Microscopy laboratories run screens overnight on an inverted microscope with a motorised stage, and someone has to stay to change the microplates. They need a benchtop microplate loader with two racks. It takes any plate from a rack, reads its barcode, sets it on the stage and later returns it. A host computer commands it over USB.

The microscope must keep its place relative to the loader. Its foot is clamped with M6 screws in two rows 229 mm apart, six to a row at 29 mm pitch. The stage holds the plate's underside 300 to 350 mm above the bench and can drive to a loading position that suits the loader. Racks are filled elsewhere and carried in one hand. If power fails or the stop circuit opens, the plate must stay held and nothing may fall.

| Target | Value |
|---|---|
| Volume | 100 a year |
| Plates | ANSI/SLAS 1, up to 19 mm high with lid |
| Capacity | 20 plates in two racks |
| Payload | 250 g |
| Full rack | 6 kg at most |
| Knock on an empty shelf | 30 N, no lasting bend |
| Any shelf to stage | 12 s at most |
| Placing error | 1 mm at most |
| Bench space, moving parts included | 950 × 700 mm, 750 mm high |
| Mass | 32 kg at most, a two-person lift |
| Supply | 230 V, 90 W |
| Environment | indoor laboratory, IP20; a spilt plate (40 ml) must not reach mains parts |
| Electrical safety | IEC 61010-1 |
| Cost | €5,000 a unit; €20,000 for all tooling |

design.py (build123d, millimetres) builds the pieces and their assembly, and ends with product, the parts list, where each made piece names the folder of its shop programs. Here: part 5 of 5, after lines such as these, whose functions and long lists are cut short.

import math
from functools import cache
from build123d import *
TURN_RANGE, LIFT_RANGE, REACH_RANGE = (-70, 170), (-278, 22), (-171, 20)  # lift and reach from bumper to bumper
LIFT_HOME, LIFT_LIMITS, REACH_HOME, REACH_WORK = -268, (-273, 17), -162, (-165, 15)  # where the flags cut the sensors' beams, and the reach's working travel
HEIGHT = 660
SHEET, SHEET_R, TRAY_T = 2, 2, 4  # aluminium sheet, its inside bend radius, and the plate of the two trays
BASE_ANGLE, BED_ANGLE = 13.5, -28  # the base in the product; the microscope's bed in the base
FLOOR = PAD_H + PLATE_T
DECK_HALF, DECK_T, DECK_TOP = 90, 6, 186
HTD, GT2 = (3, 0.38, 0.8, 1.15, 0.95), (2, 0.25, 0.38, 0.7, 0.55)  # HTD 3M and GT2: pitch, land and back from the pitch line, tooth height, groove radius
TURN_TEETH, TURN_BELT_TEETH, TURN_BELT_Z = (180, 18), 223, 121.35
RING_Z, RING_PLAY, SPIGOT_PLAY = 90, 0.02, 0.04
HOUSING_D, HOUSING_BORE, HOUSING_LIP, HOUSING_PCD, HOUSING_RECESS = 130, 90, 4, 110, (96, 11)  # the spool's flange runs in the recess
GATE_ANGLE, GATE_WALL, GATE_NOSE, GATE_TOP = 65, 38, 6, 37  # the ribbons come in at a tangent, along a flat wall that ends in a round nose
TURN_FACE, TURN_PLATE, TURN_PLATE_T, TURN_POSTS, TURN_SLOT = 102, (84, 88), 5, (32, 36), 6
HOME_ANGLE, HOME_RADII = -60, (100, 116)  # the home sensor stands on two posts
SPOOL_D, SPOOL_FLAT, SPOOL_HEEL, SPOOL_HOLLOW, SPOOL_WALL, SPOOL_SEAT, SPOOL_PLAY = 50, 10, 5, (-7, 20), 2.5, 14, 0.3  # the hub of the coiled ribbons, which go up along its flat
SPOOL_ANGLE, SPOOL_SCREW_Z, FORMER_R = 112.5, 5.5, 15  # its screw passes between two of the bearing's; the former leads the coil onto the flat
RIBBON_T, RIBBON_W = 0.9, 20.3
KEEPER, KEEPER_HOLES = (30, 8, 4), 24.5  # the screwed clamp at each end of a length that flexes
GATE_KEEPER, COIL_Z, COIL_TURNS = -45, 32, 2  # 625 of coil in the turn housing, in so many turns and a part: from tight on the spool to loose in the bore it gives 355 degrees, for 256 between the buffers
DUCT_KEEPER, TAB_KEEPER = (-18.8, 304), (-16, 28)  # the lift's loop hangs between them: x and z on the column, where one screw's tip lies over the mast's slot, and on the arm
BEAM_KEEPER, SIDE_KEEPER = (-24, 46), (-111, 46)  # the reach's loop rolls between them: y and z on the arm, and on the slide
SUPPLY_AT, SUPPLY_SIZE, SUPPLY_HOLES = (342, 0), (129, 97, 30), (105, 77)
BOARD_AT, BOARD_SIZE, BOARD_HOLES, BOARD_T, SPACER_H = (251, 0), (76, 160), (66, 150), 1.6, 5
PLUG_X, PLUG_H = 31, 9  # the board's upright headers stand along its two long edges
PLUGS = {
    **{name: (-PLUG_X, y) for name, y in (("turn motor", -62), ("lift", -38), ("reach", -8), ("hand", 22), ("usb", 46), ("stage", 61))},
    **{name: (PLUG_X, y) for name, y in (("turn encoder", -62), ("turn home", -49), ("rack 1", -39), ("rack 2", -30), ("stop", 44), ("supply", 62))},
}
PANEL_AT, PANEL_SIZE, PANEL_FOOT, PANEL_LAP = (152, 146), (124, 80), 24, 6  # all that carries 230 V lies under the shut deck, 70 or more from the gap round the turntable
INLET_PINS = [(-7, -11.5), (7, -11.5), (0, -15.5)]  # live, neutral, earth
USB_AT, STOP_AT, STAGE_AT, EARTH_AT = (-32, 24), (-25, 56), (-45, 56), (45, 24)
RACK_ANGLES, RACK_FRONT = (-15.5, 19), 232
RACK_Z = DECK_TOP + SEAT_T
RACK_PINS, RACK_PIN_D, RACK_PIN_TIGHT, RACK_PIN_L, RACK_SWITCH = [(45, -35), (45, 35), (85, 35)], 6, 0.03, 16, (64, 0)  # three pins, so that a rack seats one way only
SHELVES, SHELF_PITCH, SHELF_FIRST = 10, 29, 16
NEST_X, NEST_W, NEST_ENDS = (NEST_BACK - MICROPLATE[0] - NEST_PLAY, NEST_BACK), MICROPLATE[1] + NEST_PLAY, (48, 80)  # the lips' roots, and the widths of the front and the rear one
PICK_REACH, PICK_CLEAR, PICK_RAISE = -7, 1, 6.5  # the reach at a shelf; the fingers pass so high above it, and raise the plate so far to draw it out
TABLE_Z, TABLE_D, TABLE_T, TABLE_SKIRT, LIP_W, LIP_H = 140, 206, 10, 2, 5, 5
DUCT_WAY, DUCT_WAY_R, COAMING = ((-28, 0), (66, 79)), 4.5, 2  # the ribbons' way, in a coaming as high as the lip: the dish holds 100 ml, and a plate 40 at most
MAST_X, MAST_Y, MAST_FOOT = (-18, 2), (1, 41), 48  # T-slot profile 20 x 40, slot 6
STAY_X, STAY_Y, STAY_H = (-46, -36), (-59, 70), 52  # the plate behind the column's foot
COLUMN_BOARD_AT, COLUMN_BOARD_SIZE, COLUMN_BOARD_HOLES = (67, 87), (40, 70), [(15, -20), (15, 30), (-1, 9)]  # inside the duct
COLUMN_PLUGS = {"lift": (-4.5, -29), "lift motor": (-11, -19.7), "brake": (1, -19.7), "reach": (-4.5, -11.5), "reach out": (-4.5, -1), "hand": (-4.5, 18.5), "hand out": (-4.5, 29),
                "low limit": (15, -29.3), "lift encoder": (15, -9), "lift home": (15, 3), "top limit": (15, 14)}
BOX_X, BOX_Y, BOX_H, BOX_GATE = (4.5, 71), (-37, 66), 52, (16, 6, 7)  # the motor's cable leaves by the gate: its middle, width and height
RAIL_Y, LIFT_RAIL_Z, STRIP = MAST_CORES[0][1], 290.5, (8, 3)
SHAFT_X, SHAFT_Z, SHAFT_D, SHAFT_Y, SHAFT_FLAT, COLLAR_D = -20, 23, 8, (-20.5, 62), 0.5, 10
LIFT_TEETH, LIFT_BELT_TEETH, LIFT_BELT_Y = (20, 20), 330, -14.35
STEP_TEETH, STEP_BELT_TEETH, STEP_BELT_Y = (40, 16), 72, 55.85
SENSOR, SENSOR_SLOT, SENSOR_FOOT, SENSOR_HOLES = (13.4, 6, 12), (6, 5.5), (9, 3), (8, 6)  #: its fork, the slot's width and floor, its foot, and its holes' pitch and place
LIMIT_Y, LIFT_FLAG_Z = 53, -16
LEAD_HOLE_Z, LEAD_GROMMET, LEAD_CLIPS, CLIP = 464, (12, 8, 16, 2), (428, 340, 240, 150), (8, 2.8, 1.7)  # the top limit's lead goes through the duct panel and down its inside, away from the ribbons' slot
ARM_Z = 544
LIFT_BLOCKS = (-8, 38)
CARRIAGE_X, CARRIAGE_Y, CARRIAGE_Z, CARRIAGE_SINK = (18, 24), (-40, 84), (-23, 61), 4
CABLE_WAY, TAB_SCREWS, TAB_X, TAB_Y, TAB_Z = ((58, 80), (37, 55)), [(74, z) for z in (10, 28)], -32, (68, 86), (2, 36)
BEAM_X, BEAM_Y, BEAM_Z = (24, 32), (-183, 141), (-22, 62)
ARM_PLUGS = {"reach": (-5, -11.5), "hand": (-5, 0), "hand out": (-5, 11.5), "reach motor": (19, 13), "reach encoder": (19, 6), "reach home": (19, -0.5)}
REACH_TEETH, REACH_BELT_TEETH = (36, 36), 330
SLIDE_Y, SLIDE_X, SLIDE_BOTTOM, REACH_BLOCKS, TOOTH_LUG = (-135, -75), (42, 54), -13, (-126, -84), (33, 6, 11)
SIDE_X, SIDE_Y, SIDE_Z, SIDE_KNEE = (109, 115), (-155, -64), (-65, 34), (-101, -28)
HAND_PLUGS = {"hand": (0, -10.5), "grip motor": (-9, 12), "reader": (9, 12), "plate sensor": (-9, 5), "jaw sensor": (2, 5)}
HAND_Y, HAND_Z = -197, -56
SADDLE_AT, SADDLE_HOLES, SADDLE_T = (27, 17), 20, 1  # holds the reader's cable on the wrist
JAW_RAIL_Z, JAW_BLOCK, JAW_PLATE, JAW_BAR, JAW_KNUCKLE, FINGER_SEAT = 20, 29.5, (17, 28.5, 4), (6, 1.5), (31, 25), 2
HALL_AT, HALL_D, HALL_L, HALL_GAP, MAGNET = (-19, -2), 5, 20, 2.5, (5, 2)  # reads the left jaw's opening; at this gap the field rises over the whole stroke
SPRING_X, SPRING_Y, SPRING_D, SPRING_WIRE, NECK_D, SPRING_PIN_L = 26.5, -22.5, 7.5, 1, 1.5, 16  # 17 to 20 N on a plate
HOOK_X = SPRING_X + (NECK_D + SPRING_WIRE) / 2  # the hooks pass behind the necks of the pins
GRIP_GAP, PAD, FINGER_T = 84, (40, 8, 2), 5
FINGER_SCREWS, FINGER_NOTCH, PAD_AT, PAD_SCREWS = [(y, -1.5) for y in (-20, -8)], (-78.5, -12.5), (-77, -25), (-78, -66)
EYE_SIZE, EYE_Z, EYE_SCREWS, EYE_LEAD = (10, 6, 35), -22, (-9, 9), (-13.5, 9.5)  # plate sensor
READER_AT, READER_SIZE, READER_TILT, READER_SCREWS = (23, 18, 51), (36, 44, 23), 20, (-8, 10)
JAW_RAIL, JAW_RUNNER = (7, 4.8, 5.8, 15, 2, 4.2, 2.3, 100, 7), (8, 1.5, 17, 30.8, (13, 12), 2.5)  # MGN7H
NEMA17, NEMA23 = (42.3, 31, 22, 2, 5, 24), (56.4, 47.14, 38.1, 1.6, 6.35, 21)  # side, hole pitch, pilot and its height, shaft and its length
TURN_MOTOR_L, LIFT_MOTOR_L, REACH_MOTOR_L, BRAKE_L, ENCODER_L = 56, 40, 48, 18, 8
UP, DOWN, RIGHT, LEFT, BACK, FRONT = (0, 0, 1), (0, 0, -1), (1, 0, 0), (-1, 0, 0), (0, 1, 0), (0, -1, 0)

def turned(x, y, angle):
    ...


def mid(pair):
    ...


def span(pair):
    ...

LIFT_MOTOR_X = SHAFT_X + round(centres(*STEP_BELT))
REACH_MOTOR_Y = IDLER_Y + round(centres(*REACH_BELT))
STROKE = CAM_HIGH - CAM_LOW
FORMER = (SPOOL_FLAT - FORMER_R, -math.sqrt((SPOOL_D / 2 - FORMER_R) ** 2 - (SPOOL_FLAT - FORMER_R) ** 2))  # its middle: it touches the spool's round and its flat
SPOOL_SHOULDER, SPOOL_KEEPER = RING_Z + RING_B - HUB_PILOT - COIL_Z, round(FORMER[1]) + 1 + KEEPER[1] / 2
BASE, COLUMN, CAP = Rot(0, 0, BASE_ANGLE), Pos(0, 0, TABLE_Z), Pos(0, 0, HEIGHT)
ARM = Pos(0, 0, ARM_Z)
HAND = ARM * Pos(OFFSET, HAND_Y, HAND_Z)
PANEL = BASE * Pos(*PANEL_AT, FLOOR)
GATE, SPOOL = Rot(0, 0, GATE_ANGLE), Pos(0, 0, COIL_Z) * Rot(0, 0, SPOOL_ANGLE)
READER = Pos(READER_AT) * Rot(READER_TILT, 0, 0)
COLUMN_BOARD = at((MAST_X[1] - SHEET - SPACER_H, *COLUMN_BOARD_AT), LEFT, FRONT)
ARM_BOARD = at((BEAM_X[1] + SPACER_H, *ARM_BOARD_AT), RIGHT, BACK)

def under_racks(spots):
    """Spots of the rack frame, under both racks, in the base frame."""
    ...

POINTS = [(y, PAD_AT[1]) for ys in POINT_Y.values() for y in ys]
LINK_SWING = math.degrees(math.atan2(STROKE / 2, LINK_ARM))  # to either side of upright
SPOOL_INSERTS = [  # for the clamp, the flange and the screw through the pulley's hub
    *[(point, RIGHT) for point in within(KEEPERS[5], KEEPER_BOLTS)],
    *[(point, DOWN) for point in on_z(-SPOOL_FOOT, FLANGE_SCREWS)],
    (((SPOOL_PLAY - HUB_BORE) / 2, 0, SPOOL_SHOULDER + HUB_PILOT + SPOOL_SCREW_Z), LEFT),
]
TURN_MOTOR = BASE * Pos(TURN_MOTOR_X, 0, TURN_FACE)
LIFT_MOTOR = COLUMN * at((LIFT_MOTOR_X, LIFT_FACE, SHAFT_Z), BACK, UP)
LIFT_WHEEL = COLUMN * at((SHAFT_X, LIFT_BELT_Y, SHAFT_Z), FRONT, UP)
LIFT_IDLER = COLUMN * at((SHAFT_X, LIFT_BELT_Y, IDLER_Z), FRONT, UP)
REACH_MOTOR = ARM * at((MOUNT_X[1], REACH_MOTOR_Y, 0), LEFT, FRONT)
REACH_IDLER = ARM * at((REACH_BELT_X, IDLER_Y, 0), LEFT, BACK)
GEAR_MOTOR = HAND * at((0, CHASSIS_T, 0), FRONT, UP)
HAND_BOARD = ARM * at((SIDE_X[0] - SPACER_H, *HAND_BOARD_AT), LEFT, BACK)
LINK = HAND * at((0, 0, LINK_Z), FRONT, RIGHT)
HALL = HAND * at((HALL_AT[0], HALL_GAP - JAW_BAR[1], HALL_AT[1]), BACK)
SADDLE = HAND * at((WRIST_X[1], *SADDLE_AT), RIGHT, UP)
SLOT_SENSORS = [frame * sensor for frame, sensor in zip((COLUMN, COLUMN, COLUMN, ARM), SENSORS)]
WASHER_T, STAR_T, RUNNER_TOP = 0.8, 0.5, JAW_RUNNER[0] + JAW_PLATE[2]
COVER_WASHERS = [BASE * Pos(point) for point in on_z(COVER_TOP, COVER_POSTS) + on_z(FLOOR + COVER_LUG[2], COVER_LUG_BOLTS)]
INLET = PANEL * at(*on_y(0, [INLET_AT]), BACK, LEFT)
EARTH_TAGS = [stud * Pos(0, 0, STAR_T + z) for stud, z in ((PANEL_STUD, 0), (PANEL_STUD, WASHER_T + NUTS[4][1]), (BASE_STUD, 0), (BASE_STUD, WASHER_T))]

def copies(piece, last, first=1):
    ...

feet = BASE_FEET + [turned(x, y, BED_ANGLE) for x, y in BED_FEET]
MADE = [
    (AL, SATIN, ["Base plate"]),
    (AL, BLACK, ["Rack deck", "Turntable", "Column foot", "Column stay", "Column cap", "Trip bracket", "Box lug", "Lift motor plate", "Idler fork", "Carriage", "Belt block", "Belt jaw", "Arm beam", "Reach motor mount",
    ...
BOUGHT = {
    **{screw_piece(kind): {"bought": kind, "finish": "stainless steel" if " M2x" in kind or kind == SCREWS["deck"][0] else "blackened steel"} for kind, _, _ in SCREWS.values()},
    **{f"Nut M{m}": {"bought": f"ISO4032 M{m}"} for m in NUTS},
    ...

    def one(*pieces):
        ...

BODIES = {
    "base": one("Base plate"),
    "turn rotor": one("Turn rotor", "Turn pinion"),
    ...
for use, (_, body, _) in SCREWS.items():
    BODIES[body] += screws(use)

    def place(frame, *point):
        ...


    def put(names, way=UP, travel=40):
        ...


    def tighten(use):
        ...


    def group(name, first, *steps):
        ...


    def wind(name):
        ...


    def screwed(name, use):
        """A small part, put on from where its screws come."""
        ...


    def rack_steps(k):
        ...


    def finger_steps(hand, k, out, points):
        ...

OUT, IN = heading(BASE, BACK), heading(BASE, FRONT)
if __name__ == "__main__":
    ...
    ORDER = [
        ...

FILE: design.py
        # The endless lift belt goes up into the open fork, the idler after it, and the axle through both
        group("column", "Turntable-1", put("@lift drive"), put("@mast"), tighten("mast"), put("@lift motor"), tighten("lift plate"), wind("Step belt-1"), put("@cap", UP, 60), tighten("cap"),
              wind("Lift belt-1"), put(one("Lift idler", "Lift idler core"), DOWN, 20), put("Idler axle-1", FRONT), tighten("idler axle"),
              put("@carriage", RIGHT, 70), tighten("carriage"), put("Belt block-1", FRONT), tighten("belt block"), put("Belt jaw-1", FRONT), tighten("belt jaw"),
              put("Column stay-1", LEFT, 20), tighten("stay"), tighten("stay feet"), put("Box lug-1"), tighten("lug feet"), {"put": ["@motor box"], "path": [(0, 0, LIP_H + 1), (80, 0, 0)]}, tighten("motor box")),
        # The ribbons come up through the turntable and are plugged into the column's board; only then do the covers go on
        put("@column"), tighten("turntable"), {"put": ["@column cover"], "path": [(0, 0, STAY_H + 1), (-60, 0, 0)]}, tighten("column cover"), tighten("cover skirt"),
        group("base cover", "Base cover-1", put(copies("Cover lug", 2), DOWN)), put("@base cover", UP, HEIGHT), put(copies("Cover washer", len(COVER_WASHERS))), tighten("cover"), put("Stop link-1", OUT),
        group("rack deck", "Rack deck-1", put(copies("Rack pin", 2 * len(RACK_PINS))), put(copies("Rack switch", 2), DOWN), wind("Deck seal-1")), put("@rack deck"), tighten("deck"), put(copies("Rack seat", 2)), tighten("seats"),
        # The endless reach belt is hung on its wheel before the mount closes on the beam
        group("reach motor", "Reach motor mount-1", put(one("Reach motor", "Reach rotor", "Reach encoder"), RIGHT), put("Reach wheel-1", LEFT), tighten("reach wheel"), put("Bumper-3", FRONT),
              *screwed("Slot sensor-4", "reach home"), wind("Reach belt-1")),
        group("bridge", "Bridge-1", put(copies("Dowel 4x12", 4, 3), DOWN), *screwed("Flag-2", "reach flag")),
        group("arm", "Arm beam-1", put("Reach rail-1", RIGHT), tighten("reach rail"), put(copies("Reach block", 2), FRONT, 110), put(one("Reach idler", "Reach idler core"), RIGHT), tighten("reach idler"), put("Idler nut-1", LEFT),
              put("@reach motor", RIGHT), tighten("reach motor"), put("Buffer-3", RIGHT), put("Slide block-1", RIGHT), tighten("slide block"), put("@bridge"), tighten("bridge"),
              put(copies("Board spacer", 8, 7), RIGHT), *screwed("Arm board-1", "arm board"), *screwed("Ribbon clamp-4", "beam clamp"), put("Hood tray-1"), tighten("tray")),
        put("@arm", RIGHT), tighten("beam"),
        group("hand cover", "Gripper cover-1", put("Plate sensor-1", BACK), tighten("plate sensor")),
        group("reader", "Reader bracket-1", put(one("Reader head", "Reader frame"), RIGHT), tighten("reader")),
        # The pins are pressed into the loose jaws, each tongue flat on an anvil, so that the guides take none of that force
        group("right jaw", "Right jaw-1", put(["Spring pin-1", "Dowel 3x8-3"], FRONT)),
        group("left jaw", "Left jaw-1", put(["Spring pin-2", "Dowel 3x8-4"], FRONT), put("Jaw magnet-1", BACK, 10)),
        group("gripper", "Gripper chassis-1", put(one("Grommet", "Jaw sensor") + copies("Dowel 3x8", 2), BACK), put("Jaw sensor nut-1", BACK), put("Wrist block-1", BACK), tighten("wrist"),
              put(one("Grip motor", "Grip motor shaft"), BACK), tighten("gear motor"), put("Cam-1", FRONT), put("Push-on ring-1", FRONT),
              put("Jaw rail-1", FRONT), tighten("jaw rail"), put("Jaw block-1", RIGHT), put("Jaw block-2", LEFT), put("@left jaw", FRONT), put("@right jaw", FRONT), tighten("right jaw"), tighten("left jaw"),
              put("Jaw link-1", FRONT), put("Link pivot-1", FRONT), put("Jaw spring-1", FRONT), put("@hand cover", FRONT), tighten("hand cover"),
              *finger_steps("right", 1, RIGHT, copies("Grip point", 2)), *finger_steps("left", 2, LEFT, "Grip point-3"), put("@reader", BACK), tighten("reader bracket"), *screwed("Cable saddle-1", "saddle")),
        group("side plate", "Side plate-1", put(copies("Board spacer", 6, 5), LEFT), *screwed("Gripper board-1", "hand board"), *screwed("Ribbon clamp-5", "side clamp")),
        put("@side plate", RIGHT), tighten("side plate"), put("@gripper", FRONT, 100), tighten("hand"),
        put(one("Short standoff") + copies("Long standoff", 2)), put("Hood-1", UP, 150), tighten("hood"),
        *rack_steps(1), *rack_steps(2),
    ]

    def joint(name, kind, on, moves, frame, axis, **more):
        return {"name": name, "type": kind, "on": on, "moves": moves, "at": place(frame, 0, 0, 0), "axis": axis, **more}

    def via(body, frame, *points, r=0):
        """Corners of a cable's way; r is their radius where the cable flexes."""
        return [(body, Vector(place(frame, *point)), r) for point in points]

    def lead(d, finish, corners):
        """A cable laid straight from corner to corner, with bends of a little over three diameters where it lies still."""
        ways = [(b[1] - a[1]).normalized() for a, b in zip(corners, corners[1:])]
        through = [(*corners[0][:2], ways[0])]
        for (body, point, r), before, after in zip(corners[1:], ways, ways[1:]):
            cut = (r or 3.1 * d) * math.tan(math.radians(before.get_angle(after)) / 2)
            through += [(body, point - before * cut, before), (body, point + after * cut, after)]
        through.append((*corners[-1][:2], ways[-1]))
        through = [here for here, last in zip(through, [None, *through]) if not last or (here[1] - last[1]).dot(here[2]) > 0.5]
        return {"d": d, "finish": finish, "through": [[body, [round(v, 2) for v in point], [round(v, 3) for v in way]] for body, point, way in through]}

    def plug(name, z, pin=0):
        """Up from a header of the controller to the height z."""
        x, y = BOARD_AT[0] + PLUGS[name][0], BOARD_AT[1] + PLUGS[name][1] + pin
        return via("base", BASE, (x, y, FLOOR + SPACER_H + BOARD_T + PLUG_H), (x, y, z))

    def hand_plug(name, out):
        return via("slide", HAND_BOARD, (*HAND_PLUGS[name], BOARD_T + out), (*HAND_PLUGS[name], BOARD_T + 6))

    def column_plug(name, out):
        return via("column", COLUMN * COLUMN_BOARD, (*COLUMN_PLUGS[name], BOARD_T + out), (*COLUMN_PLUGS[name], BOARD_T + 6))

    def arm_plug(name, out):
        return via("arm", ARM * ARM_BOARD, (*ARM_PLUGS[name], BOARD_T + out), (*ARM_PLUGS[name], BOARD_T + 6))

    def supply_terminal(k, z):
        x, y = SUPPLY_AT[0] - 9.5 * k, SUPPLY_AT[1] + SUPPLY_SIZE[0] / 2 - 8
        return via("base", BASE, (x, y, z), (x, y, FLOOR + TRAY_T + 18))

    def arc(body, frame, centre, radii, angles, steps):
        """Corners round a spiral, whose turns lie closer toward its start."""
        corners, half = [], math.radians(span(angles) / steps / 2)
        for f in [(step + 0.5) / steps for step in range(steps)]:
            r = radii[0] + span(radii) * f**1.3
            corners += via(body(f), frame * Pos(centre), (*turned(r / math.cos(half), 0, angles[0] + span(angles) * f), 0), r=0.9 * r)
        return corners

    def turn_ribbon(name, k):
        """From the controller, on edge under the gate's clamp, round the spool like a clock's spring, over its former and under its clamp, and up through pulley and turntable to the column's board."""
        layer, under, x = (k + 0.5) * RIBBON_T, -2 - k * RIBBON_T, -9 - 5 * k
        gate, former = BASE * GATE * Pos(GATE_WALL + layer, GATE_KEEPER, COIL_Z), math.degrees(math.atan2(*FORMER[::-1])) % 360
        radii = HOUSING_BORE / 2 - 3.4 * RIBBON_T + layer, SPOOL_D / 2 + 0.1 + layer
        return (plug(name, 34 + k) + via("base", BASE, (212, PLUGS[name][1] / 4, 34 + k), (190, 0, FLOOR + layer), (140, 0, FLOOR + layer))
                + via("base", gate, (0, -40, 0), (0, KEEPER[1], 0), r=40)
                + arc(lambda f: "base" if f < 0.85 else "column", SPOOL, (0, 0), radii, (BASE_ANGLE + GATE_ANGLE - SPOOL_ANGLE, former + 360 * COIL_TURNS), 22)
                + arc(lambda f: "column", SPOOL, FORMER, [FORMER_R + layer] * 2, (former, 360), 3)
                + via("column", SPOOL, (SPOOL_FLAT + layer, SPOOL_KEEPER + (KEEPER[1] + RIBBON_W) / 2, 0), (SPOOL_FLAT + layer, 0, TABLE_Z - TABLE_T + under - COIL_Z))
                + via("column", COLUMN, (x, DUCT_WAY[1][0] + 0.5 + layer, under - TABLE_T), (x, DUCT_WAY[1][0] + 0.5 + layer, 48)) + column_plug(name, 12 + 5 * k))

    def lift_ribbon(name, k):
        """Up the duct, down from its clamp in a hanging loop of radius 19 that is 230 long, up to the tab's clamp, and through carriage and beam to the arm's board."""
        layer, (x, top), (tab_x, tab_z) = (k + 0.5) * RIBBON_T, DUCT_KEEPER, TAB_KEEPER
        near, far = MAST_Y[1] + SHEET + layer, TAB_Y[1] - SHEET - layer
        bottom = COLUMN_BOARD_AT[1] + COLUMN_BOARD_SIZE[1] / 2 + 5 + layer  # drawn as low as it hangs with the arm down
        return (column_plug(f"{name} out", 26 - 14 * k)[::-1] + via("column", COLUMN, (-30 + 12 * k, 62, 122), (-3 - layer, 58, 128), (-3 - layer, 58, top + 20 - layer), (x, near, top + 20 - layer))
                + via("column", COLUMN, (x, near, bottom), (x, far, bottom), r=(far - near) / 2)
                + via("arm", ARM, (tab_x, far, tab_z + 6), (tab_x, 77 - layer, mid(CABLE_WAY[1]) + 2 * k), (52 + 3 * k, 77 - layer, mid(CABLE_WAY[1]) + 2 * k)) + arm_plug(name, 13 + 3 * k))

    def reach_ribbon():
        """On edge along the beam, from its clamp in a rolling loop of radius 38 toward the nose, back to the side plate's clamp, and down to the gripper's board."""
        near, far, z = BEAM_X[1] + RIBBON_T / 2, SIDE_X[0] - RIBBON_T / 2, BEAM_KEEPER[1]
        nose = SIDE_KEEPER[0] - REACH_RANGE[1] - KEEPER[1] / 2 - (far - near) / 2  # drawn as far forward as it rolls
        return (arm_plug("hand out", 20)[::-1] + via("arm", ARM, (58, 70, 58), (near, 40, z)) + via("arm", ARM, (near, nose, z), (far, nose, z), r=(far - near) / 2)
                + via("slide", ARM, (far, SIDE_KEEPER[0] + 14, z), (84, -90, z), (84, -90, -22)) + hand_plug("hand", 18))

    def from_sensor(k, *points):
        return via("arm" if k == 3 else "column", SLOT_SENSORS[k], *[(x, -SENSOR_FOOT[0] - y, SENSOR_FOOT[1] / 2) for x, y in points])

    # Rails: 230 V from the inlet, behind its switch and 2 A fuse, to the supply, 0.75 mm2. 24 V, 4.5 A from the supply to the controller, 1 mm2, fuse 4 A. 5 V, 1 A from the controller's converter.
    # Branch fuses on the controller: 0.5 A for the brake's feed, 0.2 A for the turn's home sensor, and 0.2 A for the stage's 5 V.
    # Earth: from the inlet to a stud in the bare rear panel, on to a screw in the base plate, whose thread and seat are masked from the powder, and on to the supply; each on a toothed washer.
    # Stop socket: two loops, one in the motor rail (24 V, 3.5 A) and one in the brake's own feed. Pulling the link, or a two-pole stop button in its place, cuts all drives and drops the brake, whatever the motors feed back.
    # Turn, lift and reach motors: a DRV8825 stage each, set to 1.5 A, 4 x 0.34 mm2, or two ways of a ribbon to each lead. Lift brake (0.33 A): a MOSFET, which a fault of the lift's stage also turns off.
    # Encoders (5 V) on the microcontroller's interrupt pins; the turn's home sensor (24 V), four slot sensors (5 V) and two rack switches on its inputs; the jaw sensor (5 V) on its converter.
    # Grip motor (0.4 A, limited to 0.8): a DRV8871 bridge. It, its encoder, the jaw sensor, the plate sensor and the reader hang on the gripper board.
    # Ribbons, 1 A a way: lift, reach and hand cross the turn to the column board; reach and hand cross the lift to the arm board; hand crosses the reach. Each length that flexes unplugs at both ends.
    # Heat: no fan; the supply's goes through its tray into the base plate, and warm air leaves by the gap round the turntable.
    # The leads end in keyed plugs at the boards; where they lie still the ribbons are slit, bundled and tied. Plugs and ties are not drawn
    BLACK_PVC, GREY_PVC, WHITE_PVC, RED_PVC = "black rubber", "#77797c plastic", "#e6e6dc plastic", "#b01828 plastic"
    EARTH_PVC, TAG, CLIPPED = "#7fa82a plastic", (4.5, 0, WASHER_T / 2), MAST_X[1] - SHEET - CLIP[1] / 2
    CABLES = [
        *[lead(2.4, colour, via("base", INLET, (*INLET_PINS[k], -38.5), (*INLET_PINS[k], -51 - 4 * k)) + via("base", BASE, (206, 99 - 4 * k, 54), (240, 120 - 4 * k, 54), (300, 90 - 4 * k, 54)) + supply_terminal(k - 3, 54))
          for k, colour in enumerate(("#6b4226 plastic", "#2456b0 plastic"))],
        lead(2.4, EARTH_PVC, via("base", INLET, (*INLET_PINS[2], -38.5), (*INLET_PINS[2], -51)) + via("base", PANEL, (EARTH_AT[0], -51, 9), (EARTH_AT[0], -20, 9)) + via("base", EARTH_TAGS[0], (0, -14, 2), (0, -TAG[0], 1.3))),
        lead(2.4, EARTH_PVC, via("base", EARTH_TAGS[1], TAG, (24, 0, 8)) + via("base", EARTH_TAGS[2], (-18, 0, 4), (-TAG[0], 0, 1))),
        lead(2.4, EARTH_PVC, via("base", EARTH_TAGS[3], TAG, (22, 0, 4)) + via("base", BASE, (304, 104, 49)) + supply_terminal(-1, 49)),
        *[lead(2.4, colour, plug("supply", z, pin) + supply_terminal(k, z)) for colour, pin, k, z in ((RED_PVC, 2, 3, 48), (BLACK_PVC, -2, 1, 52))],
        lead(4, GREY_PVC, plug("usb", 50) + via("base", BASE, (190, 72, 50), (PANEL_AT[0] + USB_AT[0], 72, FLOOR + USB_AT[1])) + via("base", PANEL, (USB_AT[0], -16, USB_AT[1]))),
        *[lead(4, GREY_PVC, plug(name, high) + via("base", BASE, (200, y, high), (PANEL_AT[0] + x, y, FLOOR + z)) + via("base", PANEL, (x, -16, z)))
          for name, (x, z), y, high in (("stop", STOP_AT, 72, 78), ("stage", STAGE_AT, 60, 68))],
        *[lead(2.5, BLACK_PVC, plug(f"rack {k + 1}", 90 + 20 * k) + via("base", BASE, (x, y, 120), (x, y, DECK_TOP - DECK_T - 22))) for k, (x, y) in enumerate(under_racks([RACK_SWITCH]))],
        lead(4, BLACK_PVC, plug("turn motor", 52) + via("base", TURN_MOTOR, (0, -58, -50), (0, -NEMA23[0] / 2, -50))),
        lead(3, GREY_PVC, plug("turn encoder", 42) + via("base", TURN_MOTOR, (50, 0, -60), (18, 0, -60))),
        lead(2.5, BLACK_PVC, plug("turn home", 84) + via("base", BASE, (130, -110, 84), *[(*turned(HOME_RADII[1] + out, 0, HOME_ANGLE), TURN_FACE + 4) for out in (24, 10)])),
        *[lead(RIBBON_T, GREY_PVC, turn_ribbon(name, k)) for k, name in enumerate(("lift", "reach", "hand"))],

        *[lead(RIBBON_T, GREY_PVC, lift_ribbon(name, k)) for k, name in enumerate(("reach", "hand"))],
        lead(RIBBON_T, GREY_PVC, reach_ribbon()),
        lead(3.5, BLACK_PVC, via("column", COLUMN, (LIFT_MOTOR_X - NEMA17[0] / 2, 3, 12), (BOX_GATE[0] - 4, 3, 12), (BOX_GATE[0], 28, 3), (BOX_GATE[0], 80, 3), (34, 76, 40), (22, 66, 58), (10, 44, 56), (-28, 44, 56))
             + column_plug("lift motor", 22)),
        lead(2, BLACK_PVC, via("column", COLUMN, (LIFT_MOTOR_X - 20, -14, SHAFT_Z), (14, -14, SHAFT_Z), (14, 44, 47), (-20, 44, 47), (-22, 60, 54)) + column_plug("brake", 16)),
        lead(2.5, GREY_PVC, via("column", COLUMN, (LIFT_MOTOR_X - 18, -27, SHAFT_Z), (9, -27, SHAFT_Z), (9, 47, 47), (-24, 47, 47)) + column_plug("lift encoder", 17)),
        *[lead(2.2, RED_PVC, from_sensor(k, (x, 0), (0, 11))) for k in (0, 1) for x in (-5, 5)],  # the sleeved wires of the two low sensors
        lead(1.6, WHITE_PVC, from_sensor(0, (0, 11), (0, 14)) + via("column", COLUMN, (-20, -6, 104), (-20, -6, 49), (5, -6, 46), (5, 50, 46), (-18, 50, 50)) + column_plug("lift home", 12)),
        lead(1.6, WHITE_PVC, from_sensor(1, (0, 11), (0, 18)) + via("column", COLUMN, (3.2, 31, 70), (3.2, 31, 51), (3.2, 46, 51), (-18, 46, 52)) + column_plug("low limit", 12)),
        lead(1.6, BLACK_PVC, from_sensor(2, (0, 0), (0, 3)) + via("column", COLUMN, *[(x, LIMIT_Y, z) for x, z in ((9.5, LEAD_HOLE_Z), (-7.5, LEAD_HOLE_Z), (CLIPPED, LEAD_HOLE_Z - 15), (CLIPPED, LEAD_CLIPS[-1] - 8))],
                                                                  (CLIPPED, 46, 130), (-18, 46, 122)) + column_plug("top limit", 12)),
        lead(4, BLACK_PVC, via("arm", ARM, (96, REACH_MOTOR_Y, NEMA17[0] / 2), (96, REACH_MOTOR_Y, 50)) + arm_plug("reach motor", 45)),
        lead(3, GREY_PVC, via("arm", ARM, (109, REACH_MOTOR_Y, 18), (109, REACH_MOTOR_Y, 40), (90, 130, 40)) + arm_plug("reach encoder", 30)),
        lead(1.6, WHITE_PVC, from_sensor(3, (0, 0), (0, 10)) + via("arm", ARM, (54, 128, 34)) + arm_plug("reach home", 15)),
        lead(2.5, BLACK_PVC, via("slide", GEAR_MOTOR, (0, 0, -53.7 - ENCODER_L)) + hand_plug("grip motor", 34)),
        lead(2, BLACK_PVC, via("slide", HAND, (-EYE_SIZE[0] / 2, -25, EYE_LEAD[1]), (EYE_LEAD[0], -25, EYE_LEAD[1]), (EYE_LEAD[0], 12, EYE_LEAD[1]), (EYE_LEAD[0], 45, 15), (16, 55, 15)) + hand_plug("plate sensor", 18)),
        lead(2, BLACK_PVC, via("slide", HALL, (0, 0, HALL_L), (0, 0, 80)) + hand_plug("jaw sensor", 30)),
        lead(3, BLACK_PVC, via("slide", HAND * READER, (READER_SIZE[0] / 2 + 5, READER_SIZE[1] / 2 - 6, 4)) + via("slide", HAND, (79, 38, 62), (79, 40, SADDLE_AT[1]), r=22)
             + via("slide", SADDLE, (0, -13, 1.6), (0, 14, 1.6), (-19, 14, 0)) + via("slide", ARM, (106.5, -150, -58), (106.5, -66, -58), (106.5, -46, -36), (100, -60, -24), (84, -76, -28), (84, -76, -44)) + hand_plug("reader", 18)),
    ]

    TO_RACK, (RETRACTED, EXTENDED) = [angle + 90 for angle in RACK_ANGLES], REACH_WORK
    SHELF_LIFT = RACK_Z + SHELF_FIRST + 2 * SHELF_PITCH + PICK_CLEAR - (ARM_Z + HAND_Z + PAD_AT[1] - PAD[1] / 2)  # pads at the third shelf
    # With the cam at 0 the spring alone grips any plate from 80 to 90 wide, and the link keeps it in the middle. The cam is homed at the lowest reading of the jaw sensor.
    product = {
        "name": "Microplate loader with two racks",
        "yearly": 100,
        "pieces": {**{piece: {"folder": piece.lower().replace(" ", "_"), "material": material, "finish": finish} for material, finish, pieces in MADE for piece in pieces}, **BOUGHT},
        "bodies": BODIES,
        "joins": [
            *[[foot, "Base plate-1", "glue"] for foot in copies("Rubber foot", len(feet))],
            *[[pin, "Base plate-1", "press"] for pin in copies("Dowel 5x16", 2)],
            *[[pin, "Rack deck-1", "press"] for pin in copies("Rack pin", 2 * len(RACK_PINS))],
            ["Deck seal-1", "Rack deck-1", "glue"],
            *[[lug, "Base cover-1", "glue"] for lug in copies("Cover lug", 2)],
            *[[clip, "Duct panel-1", "glue"] for clip in copies("Wire clip", len(LEAD_CLIPS))],
            *[[insert, "Cable spool-1", "press"] for insert in copies("Insert M3", len(SPOOL_INSERTS))],
            *[join for k in (1, 2) for join in ([f"Rack side-{k}", f"Rack shell-{k}", "weld"], [f"Rack back-{k}", f"Rack shell-{k}", "weld"], [f"Rack back-{k}", f"Rack side-{k}", "weld"], [f"Rack back-{k}", f"Rack seat-{k}", "rests"])],
            *[[terminal, "Mains inlet-1", "press"] for terminal in copies("Mains terminal", 3)],  # these and the stop link are sprung contacts that pull off by hand
            *[[f"Clinch nut-{k}", "Column cover-1" if k < 3 else "Motor box-1", "press"] for k in range(1, 5)],
            *[[standoff, "Duct panel-1", "press"] for standoff in copies("Clinch standoff", 3)],
            *[[pin, host, "press"] for pin, host in zip(copies("Dowel 4x12", 4), one("Carriage", "Carriage", "Bridge", "Bridge"))],
            *[[pin, host, "press"] for pin, host in zip(copies("Dowel 3x8", 4), one("Gripper chassis", "Gripper chassis", "Right jaw", "Left jaw"))],
            *[join for k in (1, 2) for join in ([f"Shaft bearing outer ring-{k}", "Column foot-1", "press"], [f"Shaft bearing inner ring-{k}", "Drive shaft-1", "press"])],  # the inner rings are a light push fit between collar and hub
            ["Stop link-1", "Stop socket-1", "press"], ["Stop pin-1", "Turn pulley-1", "press"], ["Inlet boot-1", "Mains inlet-1", "press"],
            ["Bumper-1", "Trip bracket-1", "glue"], ["Bumper-2", "Column cap-1", "glue"], ["Bumper-3", "Reach motor mount-1", "glue"], ["Jaw magnet-1", "Left jaw-1", "glue"],
            *[[f"Grip point-{k}", f"Finger-{(k + 1) // 2}", "glue"] for k in range(1, len(POINTS) + 1)],  # set on a gauge, with thread locker
            ["Spring pin-1", "Right jaw-1", "press"], ["Spring pin-2", "Left jaw-1", "press"], ["Cam-1", "Grip motor shaft-1", "glue"], ["Push-on ring-1", "Grip motor shaft-1", "press"], ["Grommet-1", "Gripper chassis-1", "glue"],
        ],
        "joints": [
            joint("turn", "hinge", "base", "column", Pos(0, 0, RING_Z), UP, range=TURN_RANGE, after={"reach": RETRACTED}),  # the controller turns only with the arm drawn back
            joint("lift", "slide", "column", "arm", ARM * Pos(CARRIAGE_X[0], RAIL_Y, mid(LIFT_BLOCKS)), UP, range=LIFT_RANGE),
            joint("reach", "slide", "arm", "slide", ARM * Pos(SLIDE_X[0], mid(SLIDE_Y), 0), FRONT, range=REACH_RANGE),
            joint("grip", "hinge", "slide", "cam", HAND, FRONT, range=(0, 90)),
            joint("right jaw", "slide", "slide", "right jaw", HAND * Pos(JAW_BLOCK, -JAW_RUNNER[0], JAW_RAIL_Z), RIGHT, range=(0, STROKE)),
            joint("left jaw", "slide", "slide", "left jaw", HAND * Pos(-JAW_BLOCK, -JAW_RUNNER[0], JAW_RAIL_Z), LEFT, range=(0, STROKE)),
            joint("jaw link", "hinge", "slide", "jaw link", LINK, FRONT, range=(0, 2 * LINK_SWING)),
            joint("turn rotor", "hinge", "base", "turn rotor", TURN_MOTOR, UP),
            joint("lift shaft", "hinge", "column", "lift shaft", LIFT_WHEEL, FRONT),
            joint("lift rotor", "hinge", "column", "lift rotor", LIFT_MOTOR, FRONT),
            joint("lift idler", "hinge", "column", "lift idler", LIFT_IDLER, FRONT),
            joint("reach rotor", "hinge", "arm", "reach rotor", REACH_MOTOR, RIGHT),
            joint("reach idler", "hinge", "arm", "reach idler", REACH_IDLER, RIGHT),
        ],
        "couples": [
            {"follows": "turn rotor", "drive": "turn", "ratio": TURN_TEETH[0] / TURN_TEETH[1], "between": ["Turn pinion-1", "Turn pulley-1"], "belt": "Turn belt-1"},
            {"follows": "lift shaft", "drive": "lift", "ratio": 360 / (HTD[0] * LIFT_TEETH[0]), "between": ["Belt jaw-1", "Lift wheel-1"], "belt": "Lift belt-1"},
            {"follows": "lift rotor", "drive": "lift shaft", "ratio": STEP_TEETH[0] / STEP_TEETH[1], "between": ["Lift pinion-1", "Step wheel-1"], "belt": "Step belt-1"},
            {"follows": "lift idler", "drive": "lift shaft", "ratio": LIFT_TEETH[0] / LIFT_TEETH[1], "between": ["Lift idler-1", "Lift wheel-1"], "belt": "Lift belt-1"},
            {"follows": "reach rotor", "drive": "reach", "ratio": 360 / (GT2[0] * REACH_TEETH[1]), "between": ["Slide block-1", "Reach wheel-1"], "belt": "Reach belt-1"},
            {"follows": "reach idler", "drive": "reach rotor", "ratio": REACH_TEETH[1] / REACH_TEETH[0], "between": ["Reach idler-1", "Reach wheel-1"], "belt": "Reach belt-1"},
            {"follows": "jaw link", "drive": "right jaw", "ratio": 2 * LINK_SWING / STROKE, "between": ["Jaw link-1", "Dowel 3x8-3"]},  # the mean ratio of pin and fork, which is true within their play
        ],
        "followers": [{"joint": f"{hand} jaw", "between": [f"{hand.capitalize()} jaw-1", "Cam-1"], "toward": -1} for hand in ("right", "left")],
        "springs": [{"copy": "Jaw spring-1", "from": ["left jaw", place(HAND, -HOOK_X, SPRING_Y, JAW_RAIL_Z)], "to": ["right jaw", place(HAND, HOOK_X, SPRING_Y, JAW_RAIL_Z)]}],
        "stops": [
            {"joint": "lift", "at": LIFT_RANGE[0], "between": ["Belt block-1", "Bumper-1"]}, {"joint": "lift", "at": LIFT_RANGE[1], "between": ["Belt block-1", "Bumper-2"]},
            {"joint": "reach", "at": REACH_RANGE[0], "between": ["Bridge-1", "Bumper-3"]}, {"joint": "reach", "at": REACH_RANGE[1], "between": ["Bridge-1", "Buffer-3"]},
        ],
        "drives": [  # peak: what each stepper gives at 1.5 A, less 5% in the belts
            {"joint": "turn", "by": ["Turn motor-1", "Turn rotor-1"], "rated": 4.5, "peak": 6, "speed": 90},
            {"joint": "lift", "by": ["Lift motor-1", "Lift rotor-1"], "rated": 55, "peak": 74, "speed": 100, "brake": True},
            {"joint": "reach", "by": ["Reach motor-1", "Reach rotor-1"], "rated": 20, "peak": 24, "speed": 200},
            {"joint": "grip", "by": ["Grip motor-1", "Grip motor shaft-1"], "rated": 0.25, "peak": 0.4, "speed": 360},
        ],
        "tools": [{"on": "Gripper chassis-1", "at": place(HAND, 0, PICK_REACH - RACK_FRONT - mid(NEST_X) - HAND_Y, PAD_AT[1]), "payload_kg": 0.25}],
        "cables": CABLES,
        "order": ORDER,
        "show": [
            {"move": {"reach": RETRACTED}, "seconds": 0.9},
            {"move": {"turn": TO_RACK[0], "lift": SHELF_LIFT, "grip": 90}, "seconds": 2},
            {"move": {"reach": PICK_REACH}, "seconds": 0.9},
            {"move": {"grip": 0}, "seconds": 0.3},
            {"move": {"lift": SHELF_LIFT + PICK_RAISE}, "seconds": 0.2},
            {"move": {"reach": RETRACTED}, "seconds": 0.9},
            {"move": {"turn": 0, "lift": -120}, "seconds": 1.1},
            {"move": {"reach": EXTENDED}, "seconds": 1},
            {"move": {"lift": -130}, "seconds": 0.2},
            {"move": {"grip": 90}, "seconds": 0.3},
        ],
        "carries": [{"on": copies("Grip point", len(POINTS)), "newtons": 2.5}],
        "spec": {"size": [None, None, 660], "grams": 25000, "volts": 230, "watts": 90, "ip": 20},
    }
